**Hand-over after visits to microbiology and teaching laboratories**

They want a benchtop, front-loading steam autoclave for liquids, glassware, instruments and waste. It must run saturated-steam cycles at 121 and 134 °C. We expect to sell 600 a year.

- **Load:** chamber of at least 75 litres. One batch is 15 or more standard one-litre bottles standing upright (101 mm across, 225 mm high, cap 55 mm, 1.6 kg filled). Other batches are small items on two levels, with up to 12 kg on the upper one. Everything that carries the load must come out without tools for wiping with detergent or ethanol.
- **Space:** 800 mm wide, 600 mm high and 1,100 mm deep with the door shut, including the cable outlet. Empty mass no more than 200 kg.
- **Supply:** 230 V single phase, 25 A. There is no tap or drain at the bench. One filling must last a cycle, and spent water and steam must stay in the machine. Users empty it from the front through an 8 mm hose.
- **Door:** opens at least 90 degrees with one hand, below 50 N. The user pushes it shut and the machine locks it within 10 seconds. It must stay locked if the power fails. Above 0.5 bar it must be impossible to unlock, even if the controls go wrong.
- **Pressure:** vessel and door must pass a test at 1.5 times the relief pressure.
- **Liquids:** temperature is measured inside the load, at two places, and pressure can be let down slowly.
- **Running dry:** must shut off the heat without help from the controls.
- **Records:** printed on 57 mm paper, plus USB stick and network. Chamber pressure must be readable without power.

# The design

**1. What the bottles and the steam demand**

Steam at 134 °C stands at about 2.0 bar gauge. I set relief at 2.8 bar, so the test is at 4.2 bar. On a mean seal radius of about 196 mm, 0.28 N/mm² pushes the door with 34 kN. That force sizes the door, hinge, lock and front plate.

**2. A round chamber, 380 mm in bore**

- A square chamber packs bottles better. At 75 L it is about 330 x 330 x 690 mm. Its flat walls see 0.28 x 330² / 12 = 2,540 N mm per mm and need about 10 mm of plate at 140 MPa. The walls then weigh some 75 kg, against 18 kg for a round 3 mm shell. That breaks the 200 kg limit.
- Three bottles abreast need a floor 303 mm wide. With a tray and a holder round it, that floor sits so high in a 340 mm bore that the outer caps reach 205 mm from the axis, outside the 170 mm radius. In a 380 mm bore they reach 175 mm, inside 190 mm.
- The cylinder is 690 mm long and holds 78 L. The dished head adds 6.6 L, giving 85 L.
- Hoop stress is 0.28 x 190 / 3 = 18 MPa. Shell, head, ring and door disc are 316L.

**3. Water beside the chamber, not above it**

A reservoir on top would add its 157 mm to a 540 mm body and pass 600 mm. It stands to the right of the chamber, behind a 130 mm control column. Its floor is still about 240 mm above the chamber's water level, so water runs in by gravity and no pump is needed.

A charge is about 5 L, 42 mm deep, set by an electrode. A 50 mm dam in the mouth keeps it in when the door opens.

**4. Heat from outside**

Immersed elements would collect spilt agar and hinder wiping. A separate boiler is a second pressure vessel. Three 1,500 W heaters are strapped under the shell instead. Their upper edges are 29 mm above the chamber's lowest point, so the water covers them by 13 mm. They draw 4,500 / 230 = 19.6 A.

The phial of a 200 °C manual-reset cut-out lies along the front heater's upper edge, where the wall dries first.

**5. Two hinges and two hooks carry 34 kN**

A bayonet ring needs many matched ramps on a circle of over 430 mm, all sharing the load. Two hinge pins and two hooks give known shares: 7.9 kN per hinge pin and 9.1 kN per hook.

- **Disc:** dished inside and domed outside, about 13 mm thick over its middle. As a flat plate, simply supported on the circle of its four blocks, it sees 1.24 x 0.28 x 177² / 13² = 64 MPa.
- **Beams:** two pairs of S355, each beam 12 x 42 mm. At the block nearer the hinge, 7.9 kN x 138 mm on 7,056 mm³ gives 155 MPa.
- **Hooks:** 42CrMo4, 20 mm thick, throat 26 mm. Bending of 9.1 kN x 22 mm plus direct pull gives about 106 MPa, before any allowance for curvature.
- **Front plate:** 15 mm of 304. The mouth ring's shoulder bears on its front and the lock lugs on its back, so thrust presses both joints together. The hinge lugs are pulled forwards, so their tenons pass through the plate and are welded.

**6. A seal that steam tightens**

A solid ring must be squeezed hard all round before there is any pressure. I use a silicone lip. Free, it stands 5.5 mm proud of the disc; locked, the gap is 3 mm, so it bends 2.5 mm. Steam then gets behind it and presses it on. The hook's entry corner is 113.1 mm from its pivot and its seat 110.0 mm, so it can draw the door in by up to 3.1 mm.

**7. Locked without power, blocked by pressure**

A 5 rpm worm gearmotor turns an eccentric through 196 degrees, which swings both tied hooks 16 degrees. That takes 6.5 s. The seat is square to the line through the pivot, so thrust doesn't turn the arms, and the worm holds without current.

A solenoid bolt would depend on the controls. Instead, chamber pressure lifts a 25 mm piston whose 8 mm bolt enters the driven arm. The spring resists with about 17 N at full stroke: 17 / 491 mm² = 0.35 bar. If the motor runs against the bolt, the arm turns about 1.5 degrees. The seat moves 3 mm under the catch pin, whose contact stays on a flat that runs on for 4 mm. A siphon in the bolt's pipe keeps live steam off the seal.

**8. Loading and reading**

A loose holder carries a solid lower tray and a perforated upper tray. The lower tray takes 18 bottles, or 29 kg, with the upper tray out. Two flexible probes hang from the roof. The column holds a mechanical gauge, display, three keys and the printer behind a flap. Controls on the door would need wiring across the hinge.

**Making 600 a year**

- **Laser and brake:** base, cabinet, panels, brackets, reservoir, trays. Holes stay clear of bends; open edges on base, cabinet, rear panel, door liner and gutter rest are broken 0.3 mm. So are those of trays and holder, perforation included: users lift these out and wipe them, and raw edges could cut their hands.
- **Laser from plate:** front plate, lugs, beams, arms. Cut holes are no fits, so the pin and bush seats of lugs and beams are reamed in line after welding.
- **Roll and spin:** shell and head, butt-welded.
- **Turning:** ring, disc, pins, bushes, bolt, cylinder. The ring's sealing face and seat are cut in one holding.
- **Injection moulding, PC-ABS V0:** door cover, column cover and flap, which need curved faces and bosses in one piece. They get draft and even walls.
- **Compression moulding:** gasket, keypad, gutter and drain grip.
- **Bought:** shield, cut to outline, heaters, motor, valves, strainer, sensors, switches, supply, relay, printer, display, gauge, fittings, feet.

**Assembly**

1. Weld the vessel, plate, lugs and gutter rest; pickle and pressure-test.
2. Press in the hinge bushes; fit heaters, phial, insulation, door switch and sensors.
3. Fit arms, motor drive and pressure bolt.
4. Screw on the base with its feet.
5. Fit the water, vent and safety pipes, then the reservoir with its valves, then the drain, gauge and bolt pipes.
6. Stick the shield on the front plate and push the grip on the drain nozzle. Put in gutter, holder and trays; hang the door and screw on its cover.
7. Fit chassis, column, cabinet and rear panel; earth and test.
8. Put in the reservoir lid.

**Check against the brief**

The model below still lacks two things I ask for in this text: the cooler for spent water and steam, and a drain for the chamber. They hold up its release.

| Target | Verdict |
|---|---|
| 121 and 134 °C cycles | About 2.0 bar needed, relief at 2.8 bar; to be tested |
| 75 L | Met: 85 L |
| 15 bottles | Met: 18 at nominal size; three abreast leave only 1 mm, so oversize ones must stand staggered |
| 12 kg on upper level | Spread out, 12 kg or 118 N bends the perforated floor to 118 x 314 / 8 / 73 mm³ = 63 MPa; heaped along the middle, to about twice that, so hot strength and sag must still be worked out |
| Load carriers out without tools | Met: holder and trays lie loose and slide out; their 316L stands detergent and ethanol |
| 800 x 600 x 1,100 mm | 720 x 542 x 969 mm over screw heads, gauge and cord gland, but without the cooler; whether that fits in the rest must still be checked |
| 200 kg | About 160 kg estimated, without the cooler; to be weighed with it |
| 230 V, 25 A | Met: about 20 A |
| One filling per cycle | Met: 8 L held, 5 L used |
| Spent water and steam kept in | Missed: the reservoir can boil, see below |
| Emptied from the front, 8 mm hose | Met for the reservoir, with the door open; the gutter's 50 ml or less is tipped out by hand. Missed for the chamber: its water lies below the reservoir and only steam can lift it there, so after a run broken off cold it stays in; it needs a front drain of its own |
| Opens 90 degrees | Met: 100 |
| Below 50 N | About 30 N estimated; to be tested |
| Locks in 10 s | Met: 6.5 s at rated speed; the user must hold the door shut until the hooks catch |
| Locked without power | Met: self-locking worm |
| Blocked above 0.5 bar | 0.35 bar before seal friction, which may take 0.015 x 491 = 7 N; to be tested, and the spring made softer if it takes more |
| 1.5 times relief pressure | To be tested; beams work out at 232 MPa of 355, disc on four blocks and front plate are less certain: their stresses, and the hooks' with curvature, must be worked out first |
| Load temperature, slow release | Two probes fitted; release rate to be tested |
| Dry shut-off | Independent cut-out; to be tested |
| Records, unpowered gauge | Gauge met: mechanical. 57 mm printer, USB and network sockets are fitted; the software that writes the records is still to be tested |

**Weak spots, and what must change**

- After a 134 °C run, 5 L of hot water meets 3 L of cold: (5 x 134 + 3 x 20) / 8 = 91 °C, and steam adds more. Vapour at the lid's breather must be tested, and the reservoir may have to cool between runs: a second one straight after would bring it to (5 x 134 + 3 x 91) / 8 = 118 °C, so it would boil. A finned cooler with a fan must chill water and steam on their way to the reservoir, so that neither lid nor drain hose can scald; its size has to be worked out, and it will cost room and cycle time.
- Up to about 50 ml lying in front of the dam can drip out when the door opens. A lift-out silicone gutter under the mouth catches it. Its inside, 195 x 28 x 15.5 mm, holds about 85 ml, so it has to be emptied after each run. Drops that cling to the door may still fall beyond it as the door swings; that must be tested.
- Bare, the front plate would reach an estimated 105 °C at the door switch. Hands come near the plate at loading and draining, so 8 mm of silicone sponge shields it round mouth and drain. The sponge also keeps heat in: if the plate's front lost none, the drop from 134 °C would about halve and leave 134 - 29 / 2 = 120 °C at the switch, which is rated to 125 °C. The sponge resists heat about as much as the air film on it does, so its face would then reach about (120 + 20) / 2 = 70 °C. The mouth ring must stay bare to seal, and the gutter's rest is bare too, so loading a hot chamber or lifting out the gutter after a run calls for heat-proof gloves. The brass drain nozzle, which users turn, takes its heat from the plate, so it has a silicone grip 28 mm across. The lock motor's bracket is screwed to the plate about as far from the mouth as the door switch, so the motor and its limit switches get hotter too, and they have no such rating yet. The temperature of the door switch, the motor, the limit switches and all that users touch there must be tested; if the motor or limit switches get too hot, they need a higher rating.
- The open door reaches about 113 mm past the left side.
- The door cover is about 5 mm thick at its outer corners and may sink slightly there. Rounder outside edges would even the wall, and must be settled before the mould is cut.

design.py (build123d, millimetres) builds the pieces and their assembly, and ends with product, the parts list, where each made piece names the folder of its shop programs. Its other words: bodies: what moves as one, the first standing still; joins: how the copies of a body hold; joints: a tree, each at 0 in the pose drawn; after: joints that move first; holds_by: the pair that keeps a setting, or hand, or load; stops: copies that meet at the end of a range; loops: pins that close a linkage; followers: pushed along until they touch; springs: their two ends; cables: drawn only; order: each copy with the way it comes from, and how far; show: about six seconds of the product at work; along: threaded on before the wire is fixed; bends: pressed aside as the other moves; in_place: wound, tied or threaded where it sits; limbs: a latch, tab or flap that bends as part of its piece; carries: the load of its use; yearly: how many are made in a year; spec: the ratings, loads, sizes and flows of such a product; fills: oil, gas, sand, potting or vacuum in a vessel, not drawn. Part 1 of 3:

FILE: design.py
"""Benchtop front-loading steam autoclave, 85 L, with a motor-locked door."""
from functools import cache
from itertools import pairwise
from math import asin, atan2, copysign, cos, degrees, radians, sin, sqrt, tan

from build123d import *


# Cabinet. y = 0 is the face of the front plate.
HALF, BOTTOM, TOP, SEAM, REAR = 360, 40, 540, -40, 832
MID = (BOTTOM + TOP) / 2
SKIN, SHEET, HEAVY, HEAVY_R = 1.2, 2, 3, 4
LIP, BASE_SIDE, CLINCH, EDGE_BREAK = 25, 32, 5.4, 0.3
BASE_Z = BOTTOM + SKIN
DECK = BASE_Z + HEAVY
PANEL_Y = REAR - SKIN

# Covers
FRONT, BOW, BAND, DRAFT, EDGE, CORNER = -90, 14, 4, 1, 2, 4
WALL, DOOR_WALL, HOLLOW_CORNER, RIB_ROOT = 3, 3.5, 2.5, 1
BOW_R = ((TOP - MID) ** 2 + BOW ** 2) / (2 * BOW)
BOW_Y = FRONT - BOW + BOW_R
BAND_EDGE = [(-HALF - 10, 142), (0, 133.5), (HALF + 10, 101)]
DOOR_X, DOOR_BACK, COLUMN_X = (-HALF, 220), -48, (230, HALF)
INLAY_OUT, INLAY_IN, INLAY_T = (-77, 200), (-82, 192), 1
BADGE, BADGE_AT = (75, 16, 1), (-305, 64)
GRIP_X, GRIP_DROP = (98, 214), 6
NOTCH_Y, NOTCH_H = -94, 54
COL = sum(COLUMN_X) / 2
GAUGE_Z, GAUGE_Y, SCREEN_Z, SCREEN_Y, SCREEN = 441, -104.5, 351, -101, (75, 57)
RECESS = [(-45, -52), (40, -37.5), (39.5, 31), (-45, 36)]
KEYS_Z, KEYS_D, KEYS_Y, KEY_SEAT, KEY_BOARD_Y = 218, 56, -107.7, -101, -95
KEYS, KEY_RISE, KEY_TOP = [(-11, 12), (-11, -12), (15.5, 0)], 0.7, 4.3
BAY_W, BAY_TOP, BAY_Y = 108, 172, -68
FLAP_W, FLAP_TOP, FLAP_T, FLAP_PIN, FLAP_EAR, FLAP_ROD = 106, 169.5, 2.5, (-82, 52), 47, 3
SLOT_W, SLOT_Z, TEETH = 68, (131, 140), 24

# Pressure vessel
XC, BORE, SHELL_T, LENGTH = -77, 190, 3, 690
SHELL_R = BORE + SHELL_T
RIM_Y, RING_R, RING_SEAT, SHELL_Y = -20, 215, 200, 32
HEAD_Y = RIM_Y + LENGTH
CROWN, KNUCKLE, SKIRT = 380, 38, 10
PLATE_T, PLATE_X, PLATE_Z = 15, (-357, 234), (42, 537)
G14, G14_PITCH, STUB, SOCKET_D, SOCKET_L, PORT = 13.16, 1.337, 9, 22, 22, 13.5  # G1/4 pipe thread
PORTS = {"water": (0, 620), "electrode": (0, 585), "gauge": (90, 120), "bolt": (90, 160), "transducer": (90, 305),
         "probe 1": (180, 210), "probe 2": (180, 385), "vent": (180, 565), "safety": (180, 620)}  # degrees from the bottom, y
PROBE_NECK, WATER_DEPTH = 28, 42
DAM_Y, DAM_H = RIM_Y + 1, WATER_DEPTH + 8
CRADLE_Y, CRADLE_ARC, CRADLE_HALF = 645, 45, 190
HEATERS, HEATER_L, HEATER_T, HEATER_ARC, HEATER_STRAP = (140, 305, 470), 150, 4, 32, 42  # the water stands above their edges
PHIAL_D, PHIAL_L = 4.2, 100  # the cut-out's sensor, which the heater's straps press on the shell
PHIAL_ARC = HEATER_ARC + degrees(PHIAL_D / 2 / SHELL_R)  # along the front heater's upper edge, which runs dry first
JACKET_R, JACKET_T, JACKET_Y, JACKET_STRAPS = SHELL_R + HEATER_T + 1, 12, (64, 758), (245, 440)

# Door
DISC_Y, DISC_T, DISH, DOME = RIM_Y - 3, 22, (180, 9), (160, 7)
GROOVE, GROOVE_DEPTH, LIP_R, LIP_H = (201, 210), 8, 192, 13.5
DISC_BACK = DISC_Y - DISC_T
LINER_Y, LINER_T, LINER_X, LINER_STEP, LINER_FRONT = DISC_BACK - 1, SHEET, (-312, 212), 214, -76
BEAM_Y, BEAM_T, BEAM_GAP, LUG_T = (-90, LINER_Y - LINER_T), 12, 22, 20
LEVELS = (MID - 126, MID + 126)
CHEEKS = [z + dz for z in LEVELS for dz in (-BEAM_GAP / 2 - BEAM_T, BEAM_GAP / 2)]
HINGE, SWING, STOP_R, STOP_D, BUFFER_D = (-340, -72), 100, 23, 8, 12
PIN_D, PIN_PLAY, PIN_GRIP, BUSH_D = 16, 0.1, BEAM_GAP + 2 * BEAM_T, 20
BLOCK, BLOCKS = 30, [(XC + dx, z) for z in LEVELS for dx in (-125, 125)]
TENON, LINER_SCREWS = (0, 40), (XC - 195, XC + 195)

# Lock: a crank in the upper arm's slot swings both hooks, and a steam-driven bolt blocks that same arm
CATCH, PIVOT = (152, -62), (152, 40)
FLANK = CATCH[1] - PIVOT[1] - PIN_D / 2 + PIN_PLAY / 2
THROW, TAIL, CAM_R, CAM_T, CRANK_D, SHAFT_D, SHAFT_FLAT = 10, 71, 22, 12, 8, 10, 4
ARM_SWING = round(2 * degrees(atan2(THROW, TAIL)))
UNLOCKED = 180 + ARM_SWING
CRANK, CAM_Z, SHELF, SHELF_T = (PIVOT[0] - THROW, PIVOT[1] + TAIL), LEVELS[1] + 12, LEVELS[1] + 27, 5
SLOT_ENDS, TIE, BOLT_AT = (TAIL - THROW, TAIL + THROW + 1), (24, 32), (58, 0)
BOLT = (PIVOT[0] + BOLT_AT[0], PIVOT[1] + BOLT_AT[1])
BOLT_D, BOLT_STROKE, PISTON_D, PISTON_H, CYLINDER, CYLINDER_BORE = 8, 8, 25, 10, (44, 44), 30
GUIDE_Z = CHEEKS[2]
BOLT_Z = GUIDE_Z - CYLINDER_BORE
SPRING = dict(wire=1, outer=16, active_coils=4, free_length=38, fitted_length=CYLINDER_BORE - PISTON_H)
MOTOR_HOLES = [(x, y) for x in (-14, 14) for y in (-9, 31)]
LOBE, SWITCH_T, SWITCH_PRESS = CAM_R + THROW, 10, 1.5
SWITCH_FACE, SWITCH_HOLES = LOBE + 2, [(LOBE + 10 + side * 5.15, side * 11.1) for side in (-1, 1)]  # miniature microswitch, holes 22.2 x 10.3
DOOR_SWITCH, DOOR_SWITCH_BACK, DRAIN = (120, 110), PLATE_T + 32, (175, 90)

# Guards in front of the plate
SHIELD_T, DRAIN_GRIP = 8, (28, 10)
GUTTER, GUTTER_AT, GUTTER_WALL, GUTTER_REST = (200, 33, 18), (XC, -25.5, 45), 2.5, 160

# Water system
TANK_X, TANK_Y, TANK_Z = (155, 345), (480, 820), (380, TOP - SKIN - 2)
TANK_MID = sum(TANK_X) / 2
FILLER, FILLER_D, LID_D = (TANK_MID, 620), 110, 124
FILLER_SEAL = (176, 152, 3)
LEGS_Y, LEG_W, LEG_FOOT = (540, 720), 170, 25
PIPE_D, PIPE_WALL, PIPE_R = 8, 1, 20
NIPPLE, ELBOW, REACH, GRAB, VALVE_L, BRANCH = 12, 13, 14, 10, 44, 20
STRAINER, TEE_Z, DRAIN_Y = (TANK_MID, 795, 100), 135, 500
RISERS = [TANK_MID + side * (BRANCH + VALVE_L + ELBOW) for side in (-1, 1)]
OUTLET = SHELL_R + SOCKET_L
TOP_Z, SUMP_Z = MID + OUTLET + ELBOW, MID - OUTLET - ELBOW

# Trays
HOLDER_T, HOLDER_Y, HOLDER_HALF, LEDGE_HALF, LEDGE_Z = 1.5, (0, 660), 157, 177, 300
HOLDER_Z = MID - sqrt((BORE - 2 * HOLDER_T) ** 2 - (HOLDER_HALF - 2 * HOLDER_T) ** 2) - 2 * HOLDER_T
TRAY_T, TRAY_L, TRAY_H, TRAY_W, PERFORATION = 1, 650, 25, (307, 347), (10, 30, 11, 21)
TRAY_Y, TRAY_Z = HOLDER_Y[1] - HOLDER_T - TRAY_L / 2, (HOLDER_Z + HOLDER_T, LEDGE_Z)

# Electrics
CHASSIS_X, CHASSIS_Y, CHASSIS_TOP, GUSSET = 250, (190, 465), 480, 80
BOARD, BOARD_AT, BOARD_T, BOARD_HOLE, STANDOFF = (160, 100), (325, 400), 1.6, 3.2, 8
BOARD_HOLES = [(x, y) for x in (-75, 0, 75) for y in (-45, 45)]
BOARD_PLUGS = {"supply": (-58, -43), "motor": (-43, -43), "relay": (-26, -43), "fill": (-12, -43), "exhaust": (12, -43), "vent": (26, -43), "fan": (40, -43), "electrode": (56, -43),
               "probe 1": (56, 43), "probe 2": (42, 43), "pressure": (16, 43), "locked": (-12, 43), "unlocked": (-24, 43), "door": (-36, 43), "keys": (-52, 43),
               "display": (-74, 24), "usb": (-74, 4), "printer": (-74, -14), "network": (74, 0)}
KEY_BOARD, KEY_HOLES, KEY_PEGS, KEY_PLUG = 74, [(x, y) for x in (-32, 32) for y in (-22, 22)], [(-28.75, 0), (0, 28.75)], (6, 18)
SCREEN_HOLES = [(x, y) for x in (-47, 47) for y in (-28, 28)]
MAGNET, MAGNET_GAP, ROCKER = (340, 163), 0.8, (251, 85)

FEET, BOSS_L = [(XC + dx, y) for y in (45, 640) for dx in (-247, 247)], 18

X, Y, Z = Vector(1, 0, 0), Vector(0, 1, 0), Vector(0, 0, 1)
O, CUT, KEEP, UP = Vector(), Mode.SUBTRACT, Mode.INTERSECT, (Align.CENTER, Align.CENTER, Align.MIN)


def seat(at, way, x=None):
    return Plane(at, x_dir=x, z_dir=way).location


def on(place, *point):
    return (place * Pos(*point)).position


def radial(angle):
    return Vector(sin(radians(angle)), 0, -cos(radians(angle)))


def port(name, r=OUTLET):
    angle, y = PORTS[name]
    return seat(Vector(XC, y, MID) + radial(angle) * r, radial(angle), Y if angle == 90 else X)


def bow_y(z):
    return BOW_Y - sqrt(BOW_R ** 2 - (z - MID) ** 2)


AXIS = seat((XC, 0, MID), Y, X)
PHIAL = Vector(XC, HEATERS[0] - PHIAL_L / 2, MID) + radial(PHIAL_ARC) * (SHELL_R + PHIAL_D / 2)

# Bought units that two screws hold on a panel: place of the mounting face, pitch and size of the screws
UNITS = {"DC supply": (seat((CHASSIS_X + SHEET, 300, 265), X, Y), 80, 3), "Heater relay": (seat((CHASSIS_X + SHEET, 260, 140), X, Y), 60, 4),
         "Terminal block": (seat((CHASSIS_X + SHEET, 390, 140), X, Y), 60, 4),
         "Printer": (seat((COL + 2, BAY_Y + SHEET, 116), Y, Z), 90, 4), "USB socket": (seat((ROCKER[0], BAY_Y + SHEET, 135), Y, Z), 30, 3),
         "Breaker": (seat((100, PANEL_Y, 200), -Y, X), 50, 3), "Cut-out": (seat((100, PANEL_Y, 270), -Y, X), 34, 4),
         "Network socket": (seat((100, PANEL_Y, 470), -Y, X), 30, 3), "Fan": (seat((-280, PANEL_Y, 450), -Y, X + Z), 101, 4)}
ON_CHASSIS, IN_BAY, ON_PANEL = list(UNITS)[:3], list(UNITS)[3:5], list(UNITS)[5:]
GLAND, GLAND_D, CORD_D, SIGNAL_D = (100, 130), 20, 11, 1.4


def unit_screws(d, names=UNITS):
    return [place * seat((side * pitch / 2, 0, -SKIN if name in ON_PANEL else -SHEET), -Z)
            for name in names for place, pitch, size in [UNITS[name]] if size == d for side in (-1, 1)]


# Where the screws' heads bear
PLATE_SCREWS = [(x, 0, 61) for x in (-300, -170, 20, 140)]
CRADLE_SCREWS = [(XC + dx, CRADLE_Y + 23, DECK + HEAVY) for dx in (-165, 165)]
BRACKET_SCREWS = [(x, PLATE_T + SHELF_T, SHELF + 30) for x in (105, 185)]
CYLINDER_SCREWS = [(dx, 0, 0) for dx in (-17.5, 17.5)]
DECK_SCREWS = [(TANK_MID + dx, y + 16, DECK + SHEET) for y in LEGS_Y for dx in (-60, 60)]
DECK_SCREWS += [(CHASSIS_X + dx, y, DECK + SHEET) for y in (CHASSIS_Y[0] - 12, CHASSIS_Y[1] + 12) for dx in (16, GUSSET - 12)]
FILLER_SCREWS = [(FILLER[0] + dx, FILLER[1] + dy, TOP) for dx in (-49, 49) for dy in (-49, 49)]
COLUMN_SCREWS = [(PLATE_X[1] + SHEET, PLATE_T / 2, z) for z in (90, MID, 490)]
DOOR_BOSSES = [(x, LINER_FRONT, MID + dz) for x in (-280, 180) for dz in (-231, 231)]
BEAM_SCREWS = [(x, LINER_Y, z + BEAM_T / 2) for x in LINER_SCREWS for z in CHEEKS]
COLUMN_BOSSES = [(COL + dx, BAY_Y, z) for dx in (-49, 49) for z in (190, 500)]
CABINET_SCREWS = [(x, y, BOTTOM) for x in (16 - HALF, HALF - 16) for y in (80, 420, 780)]
FLANGE_SCREWS = [(x, REAR, z) for x in (14 - HALF, HALF - 14) for z in (110, 470)] + [(0, REAR, TOP - 14)]
PANEL_SCREWS = FLANGE_SCREWS + [(x, REAR, 60) for x in (-200, 160)]
EARTHS = [seat((CHASSIS_X, 440, 200), X), seat((40, REAR, 130), -Y), seat((40, 800, TOP), -Z), seat((300, 510, BASE_Z), Z), seat((285, BAY_Y, 187), Y)]
EARTH_SHEETS = (SHEET, SKIN, SKIN, HEAVY, SHEET)
VESSEL_EARTH = (60, PLATE_T, 90)
TANK_PORTS = [seat((x, y, TANK_Z[0]), -Z) for x, y in ((RISERS[0], STRAINER[1]), (RISERS[1], STRAINER[1]), (DRAIN[0], DRAIN_Y))]
TANK_PORTS += [seat((TANK_X[0], PORTS[name][1], TOP_Z), -X, -Y) for name in ("vent", "safety")]
SWITCHES = [Pos(*CRANK, SHELF) * Rot(Z=angle) for angle in (0, UNLOCKED)]

SIDE_X, UNDER_TANK, UNDER_BOLT = XC + OUTLET + NIPPLE, TANK_Z[0] - SOCKET_L - NIPPLE, GUIDE_Z - CYLINDER[1] - ELBOW
SIPHON_X, SIPHON_Z = 275, MID - 60  # its condensate keeps live steam off the bolt's seal
WALL_X, (GAUGE_AT, BOLT_PORT, WATER_AT) = TANK_X[0] - SOCKET_L - NIPPLE, (PORTS[name][1] for name in ("gauge", "bolt", "water"))
PIPES = {
    "vent": [(XC + REACH, PORTS["vent"][1], TOP_Z), (WALL_X - VALVE_L, PORTS["vent"][1], TOP_Z)],
    "safety": [(XC + REACH, PORTS["safety"][1], TOP_Z), (WALL_X, PORTS["safety"][1], TOP_Z)],
    "riser": [(0, 0, TEE_Z + REACH), (0, 0, UNDER_TANK)],
    "water": [(XC + REACH, WATER_AT, SUMP_Z), (140, WATER_AT, SUMP_Z), (140, *STRAINER[1:]), (TANK_MID - BRANCH - NIPPLE, *STRAINER[1:])],
    "drain": [(DRAIN[0], DRAIN_Y, UNDER_TANK), (DRAIN[0], DRAIN_Y, DRAIN[1]), (DRAIN[0], PLATE_T + 5, DRAIN[1])],
    "gauge": [(SIDE_X, GAUGE_AT, MID), (COL, GAUGE_AT, MID), (COL, GAUGE_AT, GAUGE_Z), (COL, GAUGE_Y + 34, GAUGE_Z)],
    "bolt": [(SIDE_X, BOLT_PORT, MID), (SIPHON_X, BOLT_PORT, MID), (SIPHON_X, BOLT_PORT, SIPHON_Z), (SIPHON_X, BOLT[1], SIPHON_Z), (SIPHON_X, BOLT[1], UNDER_BOLT),
             (BOLT[0] + REACH, BOLT[1], UNDER_BOLT)],
    "coil": [(RISERS[1], y, z) for y, z in ((STRAINER[1], TANK_Z[0] + SKIN + NIPPLE), (STRAINER[1], 425), (520, 425), (520, 480), (770, 480), (770, 520))]}


# Features
def across(axis, at):
    return Plane.YZ.offset(at) if axis == X else Plane.XZ.offset(-at) if axis == Y else Plane.XY.offset(at)


def outline(points, plane=Plane.XY):
    """A polygon; a third number rounds that corner."""
    with BuildSketch(plane) as s:
        Polygon(*[p[:2] for p in points], align=None)
        for u, v, r in (p for p in points if len(p) > 2 and p[2]):
            fillet(s.vertices().sort_by_distance((u, v, 0))[0], r)
    return s.sketch


def plate(axis, points, span, mode=Mode.ADD):
    extrude(outline(points, across(axis, span[0])), span[1] - span[0], dir=axis, mode=mode)


def oblong(u, v, w, h, r=0):
    return [(u + a * w / 2, v + b * h / 2, r) for a, b in ((-1, -1), (1, -1), (1, 1), (-1, 1))]


def block(xs, ys, zs, mode=Mode.ADD):
    with Locations((xs[0], ys[0], zs[0])):
        Box(xs[1] - xs[0], ys[1] - ys[0], zs[1] - zs[0], align=Align.MIN, mode=mode)


def rods(places, way, d, length, mode=Mode.ADD, end=None):
    with Locations(*[seat(p, way) for p in places]):
        Cone(d / 2, end / 2, length, align=UP, mode=mode) if end else Cylinder(d / 2, length, align=UP, mode=mode)


def holes(places, way, d, depth, end=None):
    rods(places, way, d, depth, CUT, end)


def blind_taps(places, way, d, pitch, depth):
    core, drilled = round(d - pitch, 1), depth + 2 * pitch
    holes(places, way, d, depth)
    holes(places, way, core, drilled)
    holes([Vector(p) + way * drilled for p in places], way, core, 0.3 * core, 0.01)


def unit_holes(names):
    for d in (3, 4):
        for place in unit_screws(d, names):
            holes([place.position], place.position - on(place, 0, 0, 1), d + 0.5, SHEET)


def hexagon(at, way, flats, length):
    with BuildSketch(Plane(at, z_dir=way)) as s:
        RegularPolygon(flats / 2, 6, major_radius=False)
    extrude(s.sketch, length)


def turned(points, mode=Mode.ADD):
    revolve(outline(points, Plane.XZ), Axis.Z, mode=mode)


def folded(axis, line, t, span, r=None):
    """Sheet of thickness t on the left of a line, with square bends of inside radius r."""
    line, r = [Vector(p) for p in line], r or t
    left = [Z.cross(b - a).normalized() * t for a, b in pairwise(line)]
    turns = [0, *(copysign(1, a.cross(b).Z) for a, b in pairwise(left)), 0]
    far = [p + s for p, s in zip(line, [left[0], *(a + b for a, b in pairwise(left)), left[-1]])]
    sides = [[(p.X, p.Y, abs(k) * (r + t * (k == outer))) for p, k in zip(side, turns)] for side, outer in ((line, 1), (far, -1))]
    plate(axis, sides[0] + sides[1][::-1], span)


def break_edges(part, t):
    """Chamfers the cut edges of a sheet on both sides."""
    cut = part.faces().filter_by(lambda f: any(abs(e.length - t) < 0.001 for e in f.edges().filter_by(GeomType.LINE)))
    skin = (part.faces() - cut).edges()
    chamfer([e for e in cut.edges() if e in skin], EDGE_BREAK)


def channel(a, b, floor, rim):
    return [(a, rim), (a, floor), (b, floor), (b, rim)]


def sector(r, t, angles, ys, mode=Mode.ADD):
    """Part of a sleeve round the chamber."""
    plane = Plane((XC, 0, MID), x_dir=radial(angles[0]), z_dir=radial(angles[0]).cross(Y))
    revolve(outline([(r, ys[0]), (r + t, ys[0]), (r + t, ys[1]), (r, ys[1])], plane), Axis((XC, 0, MID), -Y), angles[1] - angles[0], mode=mode)


# Covers
def bowed(inset):
    """All that lies behind the bowed front."""
    with BuildPart() as p:
        rods([(-HALF - 10, BOW_Y, MID)], X, 2 * (BOW_R - inset), 2 * HALF + 20)
        block((-HALF - 10, HALF + 10), (FRONT - 30, 0), (BOTTOM - 20, TOP + 20), KEEP)
    return p.part


def band_outline(y, grow):
    with BuildSketch(across(Y, y)) as s:
        with BuildLine():
            edges = [ThreePointArc(*[(x, MID + side * (h + grow)) for x, h in BAND_EDGE]) for side in (1, -1)]
            for end in (0, 1):
                Line(edges[0] @ end, edges[1] @ end)
        make_face()
    return s.sketch


@cache
def face_body(inset):
    """The bowed front with its raised band, which runs across door and column."""
    with BuildPart() as p:
        loft([band_outline(FRONT - 20, -7 - inset), band_outline(FRONT, 7 - inset)], ruled=True)
        add(bowed(inset - BAND), mode=KEEP)
        add(bowed(inset))
    return p.part


def drafted(x, z, w, h, r, ys, mode=Mode.ADD, draft=DRAFT):
    """A prism that narrows from ys[0] to ys[1]."""
    less = 2 * abs(ys[1] - ys[0]) * tan(radians(draft))
    loft([outline(oblong(x, z, w - d, h - d, r), across(Y, y)) for y, d in zip(ys, (0, less))], ruled=True, mode=mode)


def cover_body(xs, back, inset):
    """A cover's outside or, one wall further in, its hollow, whose front edges are rounded with half that wall."""
    corner, edge = (HOLLOW_CORNER, inset / 2) if inset else (CORNER, EDGE)
    with BuildPart() as p:
        drafted(sum(xs) / 2, MID, xs[1] - xs[0] - 2 * inset, TOP - BOTTOM - 2 * inset, corner, (back, FRONT - 25))
        add(face_body(inset), mode=KEEP)
        sides = p.faces().filter_by(lambda f: abs(abs(f.normal_at().Y) - sin(radians(DRAFT))) < 0.002 and f.bounding_box().max.Y > back - 1)
        fillet([e for e in sides.edges() if e.bounding_box().max.Y < FRONT + inset + 1], edge)
    return p.part


def bosses(places, d, hole, inside):
    """Bosses that run forward from their places to the cover's wall."""
    with BuildPart() as p:
        rods(places, -Y, d, 45, end=d + 1)
        holes(places, -Y, hole, 45, hole - 0.8)
        add(inside, mode=KEEP)
    add(p.part)


def inlay_outline(side, grow=0):
    with BuildSketch(across(Y, FRONT - 30)) as s:
        for (x, r), mode, more in ((INLAY_OUT, Mode.ADD, grow), (INLAY_IN, CUT, -grow)):
            with Locations((x, MID)):
                Circle(r + more, mode=mode)
        add(across(Y, 0).to_local_coords(band_outline(0, 1 - grow)), mode=CUT)
    return s.sketch.faces().sort_by(Axis.Z)[-(side > 0)]


def inlay(side, grow=0, above=0):
    with BuildPart() as p:
        extrude(inlay_outline(side, grow), 40, dir=Y)
        add(bowed(-above), mode=KEEP)
        add(bowed(INLAY_T), mode=CUT)
    return p.part


def make_upper_inlay():
    return inlay(1)


def make_lower_inlay():
    return inlay(-1)


def make_badge():
    with BuildPart() as p:
        plate(Z, oblong(0, 0, *BADGE[:2], 3), (0, BADGE[2]))
    return p.part


def grip_body():
    """The swell of the grip lip, carried through to the back of the door."""
    half = (GRIP_X[1] - GRIP_X[0]) / 2
    r = (half ** 2 + GRIP_DROP ** 2) / (2 * GRIP_DROP)
    with BuildPart() as p:
        rods([(GRIP_X[0] + half, DOOR_BACK, BOTTOM - GRIP_DROP + r)], -Y, 2 * r, 60, end=2 * r - 120 * tan(radians(DRAFT)))
        block(GRIP_X, (FRONT - 20, DOOR_BACK), (BOTTOM - 10, BOTTOM + DOOR_WALL), KEEP)
        add(bowed(0), mode=KEEP)
    return p.part


def door_form():
    with BuildPart() as p:
        add(cover_body(DOOR_X, DOOR_BACK, 0))
        add(grip_body())
        add([inlay(side, 0.2, 0.5) for side in (1, -1)], mode=CUT)
    return p.part


def door_notches():
    """Room for the hooks, the hinge lugs and the fingers."""
    with BuildPart() as p:
        for z in LEVELS:
            drafted(DOOR_X[1], z, 60, NOTCH_H + 3, 0, (DOOR_BACK, NOTCH_Y), draft=3)
            drafted(DOOR_X[0], z, 60, LUG_T + 12, 0, (DOOR_BACK, NOTCH_Y), draft=3)
        drafted(sum(GRIP_X) / 2 - 4, BOTTOM - 14, GRIP_X[1] - GRIP_X[0] + 2, 44, 0, (DOOR_BACK, FRONT + DOOR_WALL), draft=3)
    return p.part


def make_door_cover():
    inside = cover_body(DOOR_X, DOOR_BACK, DOOR_WALL)
    with BuildPart() as p:
        add(door_form())
        add(inside, mode=CUT)
        bosses(DOOR_BOSSES, 10, 5, inside)
        add(door_notches(), mode=CUT)
    return p.part


def recess(grow):
    """The facets round the display."""
    rim = [(COL + x + copysign(grow, x), SCREEN_Z + z + copysign(grow, z)) for x, z in RECESS]
    window = oblong(COL, SCREEN_Z, SCREEN[0] + 1 + 2 * grow, SCREEN[1] + 1 + 2 * grow)
    with BuildPart() as p:
        loft([outline(rim, across(Y, FRONT - BOW - BAND - 0.2 + grow)), outline(window, across(Y, SCREEN_Y + grow))], ruled=True)
    return p.part


def column_form():
    with BuildPart() as p:
        add(cover_body(COLUMN_X, SEAM - 0.5, 0))
        rods([(COL, GAUGE_Y, GAUGE_Z)], Y, 53, 10, end=63)
        fillet(p.edges(Select.NEW), WALL / 2)
        fillet(p.edges().filter_by(GeomType.CIRCLE).sort_by_distance((COL, GAUGE_Y - 5, GAUGE_Z))[0], 3)
        add(recess(0), mode=CUT)
    return p.part


def printer_bay():
    with BuildPart() as p:
        drafted(COL, BOTTOM, BAY_W - 1, 2 * (BAY_TOP - BOTTOM) - 1, 0, (FRONT - 20, SEAM), draft=-2.5)
    return p.part


def make_column_cover():
    with BuildPart() as room:
        add(face_body(WALL))
        drafted(COL, BOTTOM, BAY_W + 7, 2 * (BAY_TOP - BOTTOM) + 7, HOLLOW_CORNER, (FRONT - 20, BAY_Y), CUT, draft=0.5)  # the printer bay's rim
        fillet(room.edges(Select.NEW).filter_by(lambda e: e.center().Z > BOTTOM), RIB_ROOT)
        holes([(COL, KEY_SEAT, KEYS_Z)], -Y, KEYS_D + 7, 10, KEYS_D + 8)  # the keypad's seat
        fillet(room.edges(Select.NEW), RIB_ROOT)
        add(cover_body(COLUMN_X, SEAM - 0.5, WALL), mode=KEEP)
        rods([(COL, GAUGE_Y + WALL, GAUGE_Z)], Y, 50, 10, end=60)
        fillet(room.faces().filter_by(Axis.Y).sort_by_distance((COL, GAUGE_Y, GAUGE_Z))[0].edges(), WALL / 2)
        add(recess(WALL), mode=CUT)
        fillet(room.edges(Select.NEW), WALL / 2)
    with BuildPart() as p:
        add(column_form())
        add(room.part, mode=CUT)
        bosses(COLUMN_BOSSES, 9, 5, room.part)
        pilots = [(COL + x, SCREEN_Y + 9, SCREEN_Z + z) for x, z in SCREEN_HOLES] + [(COL + x, KEY_BOARD_Y, KEYS_Z + z) for x, z in KEY_HOLES]
        bosses(pilots, 6, 2.4, room.part)
        add(printer_bay(), mode=CUT)
        holes([(COL, GAUGE_Y, GAUGE_Z)], Y, 40.4, WALL)
        holes([(COL, KEY_SEAT, KEYS_Z)], -Y, KEYS_D + 0.6, 10, KEYS_D + 0.4)
        plate(Y, oblong(COL, SCREEN_Z, SCREEN[0] + 0.4, SCREEN[1] + 0.4), (SCREEN_Y, SCREEN_Y + WALL), CUT)
    return p.part


def make_flap(drilled=True):
    pitch, (y, z) = SLOT_W / TEETH, FLAP_PIN
    teeth = [(COL + SLOT_W / 2 - k * pitch / 2, SLOT_Z[1] + 0.6 - 1.4 * (k % 2)) for k in range(2 * TEETH + 1)]
    with BuildPart() as p:
        plate(Y, oblong(COL, (BOTTOM + FLAP_TOP) / 2, FLAP_W, FLAP_TOP - BOTTOM, 1), (FRONT - 20, FRONT + 10))
        add(bowed(FLAP_T), mode=CUT)
        for side in (-1, 1):
            drafted(COL + side * (FLAP_EAR + 1.8), z + 1, 2.6, 12, 0, (FRONT - 3, y + 5), draft=0.5)  # hinge ears
        rods([(MAGNET[0], BAY_Y, MAGNET[1])], -Y, 9.5, 40, end=10.3)
        add(bowed(0), mode=KEEP)
        holes([(MAGNET[0], BAY_Y, MAGNET[1])], -Y, 6.1, MAGNET_GAP + 3)
        holes([(MAGNET[0], BAY_Y, MAGNET[1])], -Y, 5, BAY_Y - bow_y(MAGNET[1]) - FLAP_T, 4.4)
        plate(Y, [(COL - SLOT_W / 2, SLOT_Z[0]), (COL + SLOT_W / 2, SLOT_Z[0]), *teeth], (FRONT - 20, FRONT), CUT)
        if drilled:
            holes([(COL - FLAP_W / 2, y, z)], X, FLAP_ROD + 0.2, FLAP_W)
    return p.part


def make_flap_rod():
    with BuildPart() as p:
        Cylinder(FLAP_ROD / 2, BAY_W)
    return p.part


def make_keypad():
    r, face, flange = KEYS_D / 2, KEY_BOARD_Y - KEYS_Y, KEY_BOARD_Y - KEY_SEAT
    with BuildPart() as p:
        turned([(0, face), (r, face, 0.6), (r, flange), (r + 3, flange), (r + 3, 0), (r - 1.5, 0), (r - 1.5, face - 2), (0, face - 2)])
        rods([(x, y, face - 2) for x, y in KEYS], -Z, 4, face - 2 - KEY_TOP, end=3.6)  # plungers
        rods(KEY_PEGS, -Z, 3, 2)
        with BuildSketch(Plane.XY.offset(face)):
            with PolarLocations(r / 2, 3, 60):
                Rectangle(r, 1)
        extrude(amount=-0.8, mode=CUT)
        with BuildSketch(Plane.XY.offset(face)):
            for key, angle in zip(KEYS, (90, -90)):
                with Locations(key):
                    RegularPolygon(7, 3, rotation=angle)
            with Locations(KEYS[2]):
                Circle(11)
        extrude(amount=KEY_RISE)
    return p.part


# Cabinet and frame
def make_cabinet(deburred=True):
    with BuildPart() as p:
        folded(Y, [(HALF - LIP, BOTTOM), (HALF, BOTTOM), (HALF, TOP), (-HALF, TOP), (-HALF, BOTTOM), (LIP - HALF, BOTTOM)], SKIN, (SEAM, PANEL_Y - 2.5 * SKIN))
        folded(Z, [(HALF, REAR - 10), (HALF, PANEL_Y), (HALF - LIP, PANEL_Y)], SKIN, (80, TOP - 30))
        folded(Z, [(LIP - HALF, PANEL_Y), (-HALF, PANEL_Y), (-HALF, REAR - 10)], SKIN, (80, TOP - 30))
        folded(X, [(PANEL_Y, TOP - LIP), (PANEL_Y, TOP), (REAR - 10, TOP)], SKIN, (30 - HALF, HALF - 30))
        holes([(*FILLER, TOP)], -Z, LID_D + 3, SKIN)
        if deburred:
            break_edges(p.part, SKIN)
        holes(FILLER_SCREWS, -Z, 5, SKIN)
        holes(CABINET_SCREWS, Z, 5, SKIN)
        holes(FLANGE_SCREWS, -Y, CLINCH, 2 * SKIN)
        holes([EARTHS[2].position], -Z, 4, SKIN)
    return p.part


def vents(axis, places, span, w=60):
    with BuildSketch(across(axis, span[0])) as s:
        with Locations(*places):
            SlotOverall(w, 4)
    extrude(s.sketch, span[1] - span[0], dir=axis, mode=CUT)


def make_rear_panel(deburred=True):
    through, spot = (PANEL_Y, REAR), {name: (UNITS[name][0].position.X, UNITS[name][0].position.Z) for name in ON_PANEL}
    with BuildPart() as p:
        plate(Y, oblong(0, MID, 2 * HALF - 2, TOP - BOTTOM - 2, 3), through)
        if deburred:
            break_edges(p.part, SKIN)
        vents(Y, [(spot["Fan"][0], spot["Fan"][1] + 8 * k) for k in range(-4, 5)], through, 56)
        vents(Y, [(x, 100 + 10 * k) for x in (-280, -200, -120) for k in range(5)], through)
        if deburred:
            chamfer(p.faces().sort_by(Axis.Y)[-1].inner_wires().edges(), EDGE_BREAK)
        plate(Y, oblong(*spot["Breaker"], 33, 21, 1), through, CUT)
        plate(Y, oblong(*spot["Network socket"], 17, 15, 1), through, CUT)
        for (x, z), d in ((spot["Cut-out"], 11), (GLAND, GLAND_D + 0.3), (STRAINER[::2], 36), (tuple(EARTHS[1].position)[::2], 4)):
            holes([(x, REAR, z)], -Y, d, SKIN)
        holes(PANEL_SCREWS, -Y, 5, SKIN)
        unit_holes(ON_PANEL)
    return p.part


def make_base(deburred=True):
    edge, rim, bend = HALF - 2, BASE_Z + BASE_SIDE, 1.5 * HEAVY + HEAVY_R
    with BuildPart() as p:
        folded(Y, channel(-edge, edge, BASE_Z, rim), HEAVY, (PLATE_T + bend, PANEL_Y - bend), HEAVY_R)
        folded(X, channel(PLATE_T, PANEL_Y, BASE_Z, rim), HEAVY, (30 - HALF, HALF - 30), HEAVY_R)
        if deburred:
            break_edges(p.part, HEAVY)
        vents(Z, [(310, 210 + 10 * k) for k in range(12)], (BASE_Z, DECK), 40)
        if deburred:
            chamfer(p.faces().sort_by(Axis.Z)[0].inner_wires().edges(), EDGE_BREAK)
        holes([(x, y, BASE_Z) for x, y in FEET], Z, 11, HEAVY)
        holes(PLATE_SCREWS, Y, 8.7, PLATE_T + HEAVY)
        holes(CRADLE_SCREWS, -Z, 8.7, 2 * HEAVY)
        holes(DECK_SCREWS, -Z, CLINCH, SHEET + HEAVY)
        holes(CABINET_SCREWS, Z, CLINCH, SKIN + HEAVY)
        holes(PANEL_SCREWS[5:], -Y, CLINCH, SKIN + HEAVY)
        holes([EARTHS[3].position], Z, 4, HEAVY)
    return p.part


def make_foot_boss():
    with BuildPart() as p:
        turned([(5, 0), (9.5, 0), (10, 0.5), (10, BOSS_L), (5, BOSS_L)])
    return p.part


def make_chassis():
    back, face, toe, (near, far) = CHASSIS_X, CHASSIS_X + SHEET, CHASSIS_X + GUSSET, CHASSIS_Y
    with BuildPart() as p:
        folded(Z, [(toe, far), (back, far), (back, near), (toe, near)], SHEET, (DECK + 2 * SHEET, CHASSIS_TOP))
        folded(X, [(near + SHEET - LIP, DECK), (near + SHEET, DECK), (near + SHEET, DECK + 10)], SHEET, (back + 8, toe))
        folded(X, [(far - SHEET, DECK + 10), (far - SHEET, DECK), (far - SHEET + LIP, DECK)], SHEET, (back + 8, toe))
        plate(Y, [(toe, DECK + 16), (toe, CHASSIS_TOP), (back + LIP, CHASSIS_TOP), (back + LIP, 150)], CHASSIS_Y, CUT)
        holes([(face, BOARD_AT[0] + u, BOARD_AT[1] + v) for u, v in BOARD_HOLES], -X, 4.2, SHEET)
        unit_holes(ON_CHASSIS)
        holes([EARTHS[0].position], X, 4, SHEET)
        holes(DECK_SCREWS[4:], -Z, 5, SHEET)
    return p.part


def make_column_chassis():
    left, right, low, through = PLATE_X[1], HALF - 5, BOTTOM + 4, (BAY_Y, BAY_Y + SHEET)
    with BuildPart() as p:
        folded(Z, [(left, PLATE_T - 1), (left, BAY_Y), (right, BAY_Y), (right, SEAM - 5)], SHEET, (low + 2 * SHEET, TOP - 6))
        folded(X, [(BAY_Y, low + 10), (BAY_Y, low), (PLATE_T - 1, low)], SHEET, (left + 8, right - 8))
        plate(Y, oblong(COL, 290, 70, 170, 10), through, CUT)
        for name, size in (("Printer", (71, 77)), ("USB socket", (9, 17))):
            plate(Y, oblong(*tuple(UNITS[name][0].position)[::2], *size, 1), through, CUT)
        plate(Y, oblong(*ROCKER, 13, 19.2), through, CUT)
        holes([(COL, BAY_Y, GAUGE_Z)], Y, 30, SHEET)
        holes(COLUMN_BOSSES, Y, 5, SHEET)
        unit_holes(IN_BAY)
        holes([EARTHS[4].position], Y, 4, SHEET)
        holes(COLUMN_SCREWS, -X, 5, SHEET)
    return p.part


def make_flap_bracket():
    (y, z), left, right = FLAP_PIN, COL - FLAP_EAR, COL + FLAP_EAR
    with BuildPart() as p:
        folded(Z, [(right, y - 5), (right, BAY_Y), (left, BAY_Y), (left, y - 5)], SHEET, (z - 4.5, z + 13))
        block((left + 8, right - 8), (BAY_Y - SHEET, BAY_Y), (BOTTOM + 2, z))
        holes([(left, y, z)], X, FLAP_ROD + 0.2, 2 * FLAP_EAR)
    return p.part


# Pressure vessel
def make_front_plate(deburred=True):
    through = (0, PLATE_T)
    with BuildPart() as p:
        plate(Y, oblong(sum(PLATE_X) / 2, sum(PLATE_Z) / 2, PLATE_X[1] - PLATE_X[0], PLATE_Z[1] - PLATE_Z[0], 4), through)
        if deburred:
            break_edges(p.part, PLATE_T)
        holes([(XC, 0, MID)], Y, 2 * RING_SEAT + 0.6, PLATE_T)
        for z in LEVELS:
            plate(Y, oblong(HINGE[0] + sum(TENON) / 2, z, TENON[1] - TENON[0] + 0.5, LUG_T + 0.5), through, CUT)
            plate(Y, oblong(PIVOT[0] + 19.5, z, 61, BEAM_GAP), through, CUT)
        holes(PLATE_SCREWS, Y, 7, PLATE_T)
        holes(BRACKET_SCREWS, -Y, 6, SHELF_T + PLATE_T)
        holes([VESSEL_EARTH], -Y, 4, PLATE_T)
        for (x, z), d in ((DOOR_SWITCH, 12), (DRAIN, 16)):
            holes([(x, 0, z)], Y, d, PLATE_T)
        blind_taps([Vector(s) - X * SHEET for s in COLUMN_SCREWS], -X, 4, 0.7, 8)
    return p.part


def make_shield():
    """Keeps hands off the hot front plate."""
    through = (-SHIELD_T, 0)
    with BuildPart() as p:
        plate(Y, oblong(sum(PLATE_X) / 2, sum(PLATE_Z) / 2, PLATE_X[1] - PLATE_X[0] - 4, PLATE_Z[1] - PLATE_Z[0] - 4, 4), through)
        holes([(XC, 0, MID)], -Y, 2 * RING_R + 2, SHIELD_T)
        for z in LEVELS:
            plate(Y, oblong(HINGE[0], z, 112, LUG_T + 8), through, CUT)
            plate(Y, oblong(PIVOT[0] + 15.5, z, 77, BEAM_GAP + 4, 3), through, CUT)  # the hooks pass and swing here
        plate(Y, oblong(XC, PLATE_Z[0], GUTTER_REST + 4, 25), through, CUT)
        holes(PLATE_SCREWS, -Y, 12, SHIELD_T)
        for (x, z), d in ((DOOR_SWITCH, 14), (DRAIN, 30)):
            holes([(x, 0, z)], -Y, d, SHIELD_T)
    return p.part


def make_gutter_rest():
    (x, y, z), lip = GUTTER_AT, GUTTER_AT[1] - GUTTER[1] / 2 - 1
    with BuildPart() as p:
        folded(X, [(0, z), (lip, z), (lip, z + 8)], SHEET, (x - GUTTER_REST / 2, x + GUTTER_REST / 2))
        break_edges(p.part, SHEET)
    return p.part


def make_gutter():
    """Catches the water that lies in front of the dam when the door opens."""
    (x, y, z), (length, width, high), t = GUTTER_AT, GUTTER, GUTTER_WALL
    with BuildPart() as p:
        plate(Z, oblong(x, y, length, width, 2 * t), (z, z + high))
        fillet(p.faces().sort_by(Axis.Z)[0].edges(), t)
        plate(Z, oblong(x, y, length - 2 * t, width - 2 * t, t), (z + t, z + high), CUT)
    return p.part


RING_PROFILE = [(BORE + 1, RIM_Y), (RING_R - 1, RIM_Y), (RING_R, RIM_Y + 1), (RING_R, 0), (RING_SEAT, 0), (RING_SEAT, PLATE_T + 7),
                (SHELL_R, SHELL_Y - 3), (SHELL_R, SHELL_Y), (BORE, SHELL_Y), (BORE, RIM_Y + 1)]


def make_mouth_ring():
    with BuildPart() as p:
        turned(RING_PROFILE)
    return p.part


def make_dam():  # keeps the charge in the chamber when the door is open
    with BuildPart() as p:
        with BuildSketch():
            Circle(BORE)
            with Locations((0, DAM_H)):
                Rectangle(2 * BORE, 2 * BORE, mode=CUT)
        extrude(amount=SHELL_T)
    return p.part


def make_shell():
    with BuildPart() as p:
        sector(BORE, SHELL_T, (-90, 270), (SHELL_Y, HEAD_Y))
        for name, (angle, _) in PORTS.items():
            holes([port(name, BORE - 1).position], radial(angle), PORT, SHELL_T + 2)
    return p.part


KNUCKLE_ANGLE = asin((BORE - KNUCKLE) / (CROWN - KNUCKLE))
HEAD_DEPTH = SKIRT + CROWN - (CROWN - KNUCKLE) * cos(KNUCKLE_ANGLE)


def head_point(angle, t=0):
    """A point of the dished head, t off its inside, where its normal leans so far from the axis."""
    r, z, radius = (0, HEAD_DEPTH - CROWN, CROWN) if angle < KNUCKLE_ANGLE else (BORE - KNUCKLE, SKIRT, KNUCKLE)
    return r + (radius + t) * sin(angle), z + (radius + t) * cos(angle)


def make_rear_head():
    with BuildPart() as p:
        with BuildSketch(Plane.XZ):
            with BuildLine():
                for t in (0, SHELL_T):
                    for a, b in pairwise((0, KNUCKLE_ANGLE, radians(90))):
                        ThreePointArc(*[head_point(angle, t) for angle in (a, (a + b) / 2, b)])
                Polyline((BORE, SKIRT), (BORE, 0), (SHELL_R, 0), (SHELL_R, SKIRT))
                Line(head_point(0), head_point(0, SHELL_T))
            make_face()
        revolve(axis=Axis.Z)
        holes([O], Z, PORT, 100)
    return p.part


def make_socket():
    with BuildPart() as p:
        turned([(G14 / 2, 0), (SOCKET_D / 2, 0), (SOCKET_D / 2, SOCKET_L - 0.5), (SOCKET_D / 2 - 0.5, SOCKET_L), (G14 / 2, SOCKET_L)])
    return p.part


def make_cradle():
    horn = radial(CRADLE_ARC) * SHELL_R
    with BuildPart() as p:
        folded(X, [(CRADLE_Y, MID + horn.Z), (CRADLE_Y, DECK), (CRADLE_Y + 38, DECK)], HEAVY, (XC - CRADLE_HALF, XC + CRADLE_HALF), HEAVY_R)
        side = [(CRADLE_HALF, DECK), (CRADLE_HALF, DECK + 30), (horn.X + 8, MID + horn.Z)]
        plate(Y, [(XC + x, z) for x, z in side] + [(XC - x, z) for x, z in side[::-1]], (CRADLE_Y, CRADLE_Y + 38), KEEP)
        holes([(XC, CRADLE_Y, MID)], Y, 2 * SHELL_R, HEAVY)
        holes(CRADLE_SCREWS, -Z, 7, HEAVY)
    return p.part


# Windows for sockets, heater posts and cradle: angle, y, half their width in degrees, length
WINDOWS = [*[(angle, y, 3.3, 23) for angle, y in (*PORTS.values(), *((0, y) for y in HEATERS))], (0, CRADLE_Y + HEAVY / 2, CRADLE_ARC + 5, 12)]
LEFT, RIGHT = -90, 90


def make_jacket(middle):
    with BuildPart() as p:
        sector(JACKET_R, JACKET_T, (middle - 90, middle + 90), JACKET_Y)
        for angle, y, half, length in WINDOWS:
            sector(JACKET_R - 1, JACKET_T + 2, (angle - half, angle + half), (y - length / 2, y + length / 2), CUT)
    return p.part


def ring(d, bore, t):
    with BuildPart() as p:
        Cylinder(d / 2, t, align=UP)
        holes([O], Z, bore, t)
    return p.part


def make_end_pad():
    return ring(2 * (JACKET_R + JACKET_T), SOCKET_D + 0.5, JACKET_T)


def make_hinge_lug():
    y, eye = -HINGE[1], 16
    with BuildPart() as p:
        Cylinder(eye, LUG_T)
        neck = [(-eye, 0), (eye, 0), (eye, 24), (50, y), (TENON[1], y), (TENON[1], y + PLATE_T), (TENON[0], y + PLATE_T), (TENON[0], y), (-10, y)]
        plate(Z, neck, (-LUG_T / 2, LUG_T / 2))
        nose = [Vector(u, v).rotate(Axis.Z, -SWING) for u, v in ((0, -BUFFER_D / 2), (STOP_R + 1.5, -BUFFER_D / 2), (STOP_R - 1, -13), (2, -15.5))]
        plate(Z, [(n.X, n.Y) for n in nose], (-LUG_T / 2, LUG_T / 2))
        Hole(BUSH_D / 2)
    return p.part


def make_lock_lug():
    with BuildPart() as p:
        plate(Z, [(-22, PLATE_T - PIVOT[1]), (22, PLATE_T - PIVOT[1]), (18, 18, 16), (-18, 18, 16)], (0, BEAM_T))
        Hole(PIN_D / 2)
    return p.part


def make_bolt_guide():
    with BuildPart() as p:
        plate(Z, [(-24, PLATE_T - BOLT[1]), (24, PLATE_T - BOLT[1]), (24, 24, 8), (-24, 24, 8)], (0, BEAM_T))
        holes([O], Z, BOLT_D + 0.2, BEAM_T)
        holes(CYLINDER_SCREWS, Z, 4, BEAM_T)
        holes([(0, 10.5, 0)], Z, 3, BEAM_T)  # vents the spring's room
    return p.part


# Door
def make_door_disc():
    """z = 0 is the face toward the chamber."""
    with BuildPart() as p:
        with BuildSketch(Plane.XZ):
            with BuildLine():
                for (r, rise), z in ((DISH, 0), (DOME, DISC_T - DOME[1])):
                    TangentArc((0, z + rise), (r, z), tangent=(1, 0))
                Polyline((DISH[0], 0), (GROOVE[0], 0), (GROOVE[0], GROOVE_DEPTH), (GROOVE[1], GROOVE_DEPTH), (GROOVE[1], 0), (RING_R - 1, 0), (RING_R, 1),
                         (RING_R, DISC_T - 1), (RING_R - 1, DISC_T), (DOME[0] + DOME[1], DISC_T), (DOME[0], DISC_T - DOME[1]))
                Line((0, DISH[1]), (0, DISC_T))
            make_face()
        revolve(axis=Axis.Z)
        blind_taps([(x - XC, z - MID, DISC_T) for x, z in BLOCKS], -Z, 8, 1.25, 12.5)
    return p.part


def make_gasket():
    """The lip leans inward, so that steam presses it on the ring."""
    a, b, h = GROOVE[0] - 0.4, GROOVE[1] + 0.4, GROOVE_DEPTH
    with BuildPart() as p:
        turned([(a, 0), (b, 0), (b, h + 1), (b - 1, h + 2), (a + 2, h + 2), (LIP_R + 1, LIP_H), (LIP_R, LIP_H), (LIP_R, LIP_H - 1.5), (a, h + 0.3)])
    return p.part


def make_door_beam():
    (hx, hy), (cx, cy), (front, back) = HINGE, CATCH, BEAM_Y
    with BuildPart() as p:
        plate(Z, [(hx - 15, hy - 15, 12), (hx + 110, front), (cx - 70, front), (cx + 17, cy - 16, 13), (cx + 17, back, 13), (hx + 40, back), (hx - 15, hy + 13, 12)], (0, BEAM_T))
        holes([HINGE, CATCH], Z, PIN_D, BEAM_T)
        holes([(hx + STOP_R, hy)], Z, STOP_D, BEAM_T)
        blind_taps([(x, back, BEAM_T / 2) for x in LINER_SCREWS], -Y, 4, 0.7, 8.5)
    return p.part


def make_door_block():
    with BuildPart() as p:
        Box(BLOCK, BEAM_GAP, BLOCK, align=UP)
        Hole(4.5)
    return p.part


def make_door_liner(deburred=True):
    half, right = TOP - MID - 5, LINER_X[1]
    side = [(LINER_FRONT + LINER_T, half), (LINER_FRONT + LINER_T, LINER_STEP), (LINER_Y, LINER_STEP)]
    with BuildPart() as p:
        folded(X, [(y, MID - z) for y, z in side] + [(y, MID + z) for y, z in side[::-1]], LINER_T, LINER_X)
        for z in LEVELS:
            plate(Y, oblong(right, z, 2 * (right - CATCH[0] + 24), LUG_T + 8, 3), (LINER_Y - LINER_T, LINER_Y), CUT)
        if deburred:
            break_edges(p.part, LINER_T)
        for x, z in BLOCKS:
            plate(Y, oblong(x, z, BLOCK + 2, BEAM_GAP + 2, 1), (LINER_Y - LINER_T, LINER_Y), CUT)
        holes(BEAM_SCREWS, -Y, 5, LINER_T)
        holes(DOOR_BOSSES, Y, 5.5, LINER_T)
    return p.part


def make_door_pad():
    with BuildPart() as p:
        Box(2 * RING_R, 190, JACKET_T, align=UP)
    return p.part


PIN_GROOVE, PIN_HEAD, PIN_L = (12, PIN_GRIP + 0.5, 1.35), (22, 3), PIN_GRIP + 5  # DIN 6799 groove: diameter, from, width


def make_pin():
    r, (d, start, width) = (PIN_D - PIN_PLAY) / 2, PIN_GROOVE
    with BuildPart() as p:
        turned([(0, PIN_HEAD[1]), (PIN_HEAD[0] / 2, PIN_HEAD[1]), (PIN_HEAD[0] / 2, 0), (r, 0), (r, -start), (d / 2, -start), (d / 2, -start - width),
                (r, -start - width), (r, 1 - PIN_L), (r - 1, -PIN_L), (0, -PIN_L)])
    return p.part


BUSH_FIT, BUSH_FLANGE, BUSH_L = BUSH_D + 0.06, (26, 1), LUG_T - 0.5


def make_bush():
    r, (d, t) = BUSH_FIT / 2, BUSH_FLANGE
    with BuildPart() as p:
        turned([(PIN_D / 2, t), (d / 2, t), (d / 2, 0), (r, 0), (r, 0.5 - BUSH_L), (r - 0.5, -BUSH_L), (PIN_D / 2, -BUSH_L)])
    return p.part


# Lock
def hook_flank(stock=0):
    """A ramp draws the catch pin in; the flat behind it lies at dead centre."""
    return [(9, FLANK + stock, 7), (-4, FLANK + stock), (-19, FLANK - 1.5 + stock)]


def make_lock_arm(stock=0):
    tip, (bx, by) = SLOT_ENDS[1] + 13, BOLT_AT
    with BuildPart() as p:
        plate(Z, [(-19, -14, 20), (9, -45, 20), *hook_flank(stock), (-19, FLANK - 12, 3), (0, FLANK - 21, 20), (35, FLANK - 21, 22), (35, -45), (44, -14, 6),
                  (bx + 13, by - 14, 10), (bx + 13, by + 22, 10), (13, 52, 8), (13, tip, 10), (-13, tip, 10), (-19, 10)], (-LUG_T / 2, LUG_T / 2))
        for at, d in ((TIE, 9), (BOLT_AT, BOLT_D + 3)):
            with Locations(at):
                Hole(d / 2)
        Hole((BUSH_D - stock) / 2)
        if not stock:
            with BuildSketch():
                SlotCenterPoint((0, sum(SLOT_ENDS) / 2), (0, SLOT_ENDS[1]), CRANK_D + 0.2)
            extrude(amount=LUG_T, both=True, mode=CUT)
    return p.part


TIE_D, TIE_L, TIE_TAP = 20, LEVELS[1] - LEVELS[0] - LUG_T, 18


def make_tie_rod():
    with BuildPart() as p:
        Cylinder(TIE_D / 2, TIE_L, align=UP)
        for z, way in ((0, Z), (TIE_L, -Z)):
            blind_taps([(0, 0, z)], way, 8, 1.25, TIE_TAP)
    return p.part


CRANK_PIN, SET_SCREW_Z = 14, 6


def make_eccentric():
    r = CRANK_D / 2
    with BuildPart() as p:
        turned([(0, CAM_T), (CAM_R, CAM_T), (CAM_R, 0), (r, 0), (r, 0.5 - CRANK_PIN), (r - 0.5, -CRANK_PIN), (0, -CRANK_PIN)])
        holes([(-THROW, 0, 0)], Z, SHAFT_D, CAM_T)
        holes([(-CAM_R, 0, SET_SCREW_Z)], X, 6, CAM_R - THROW)
    return p.part


def make_motor_bracket():
    with BuildPart() as p:
        folded(X, [(PLATE_T, SHELF + 44), (PLATE_T, SHELF), (CRANK[1] + 44, SHELF)], SHELF_T, (CRANK[0] - 53, CRANK[0] + 57), 6)
        holes([(*CRANK, SHELF)], Z, SHAFT_D + 4, SHELF_T)
        holes([(CRANK[0] + x, CRANK[1] + y, SHELF) for x, y in MOTOR_HOLES], Z, 4.5, SHELF_T)
        holes([on(place, *hole) for place in SWITCHES for hole in SWITCH_HOLES], Z, 3, SHELF_T)
        holes(BRACKET_SCREWS, -Y, 7, SHELF_T)
    return p.part


def make_cylinder():
    (d, length), r = CYLINDER, PISTON_D / 2
    with BuildPart() as p:
        turned([(r + 0.5, 0), (d / 2, 0), (d / 2, -length), (G14 / 2, -length), (G14 / 2, -CYLINDER_BORE), (r, -CYLINDER_BORE), (r, -1)])
        holes(CYLINDER_SCREWS, -Z, 4.5, length)
    return p.part


BOLT_L, BOLT_COLLAR, SEAL_GROOVE = CYLINDER_BORE + BEAM_T - 0.5, (12, CYLINDER_BORE - BOLT_STROKE), (19, 3.2, 3.5)


def make_pressure_bolt():
    r, piston, (collar, shoulder), (root, start, width) = BOLT_D / 2, PISTON_D / 2 - 0.05, BOLT_COLLAR, SEAL_GROOVE
    with BuildPart() as p:
        turned([(0, 0), (piston, 0), (piston, start), (root / 2, start), (root / 2, start + width), (piston, start + width), (piston, PISTON_H),
                (collar / 2, PISTON_H), (collar / 2, shoulder), (r, shoulder), (r, BOLT_L - 1), (r - 1, BOLT_L), (0, BOLT_L)])
    return p.part


def make_bolt_spring():
    return ring(SPRING["outer"], SPRING["outer"] - 2 * SPRING["wire"], SPRING["fitted_length"])

# Water system
def make_tank_floor():
    inside = (TANK_X[0] + SKIN, TANK_X[1] - SKIN)
    with BuildPart() as p:
        folded(X, channel(*TANK_Y, TANK_Z[0], TANK_Z[1] - SKIN), SKIN, inside)
        plate(Y, [(inside[0], TANK_Z[0]), (inside[1], TANK_Z[0]), (inside[1], TANK_Z[1] - SKIN, SKIN), (inside[0], TANK_Z[1] - SKIN, SKIN)], TANK_Y, KEEP)
        holes([place.position for place in TANK_PORTS[:3]], Z, PORT, SKIN)
    return p.part
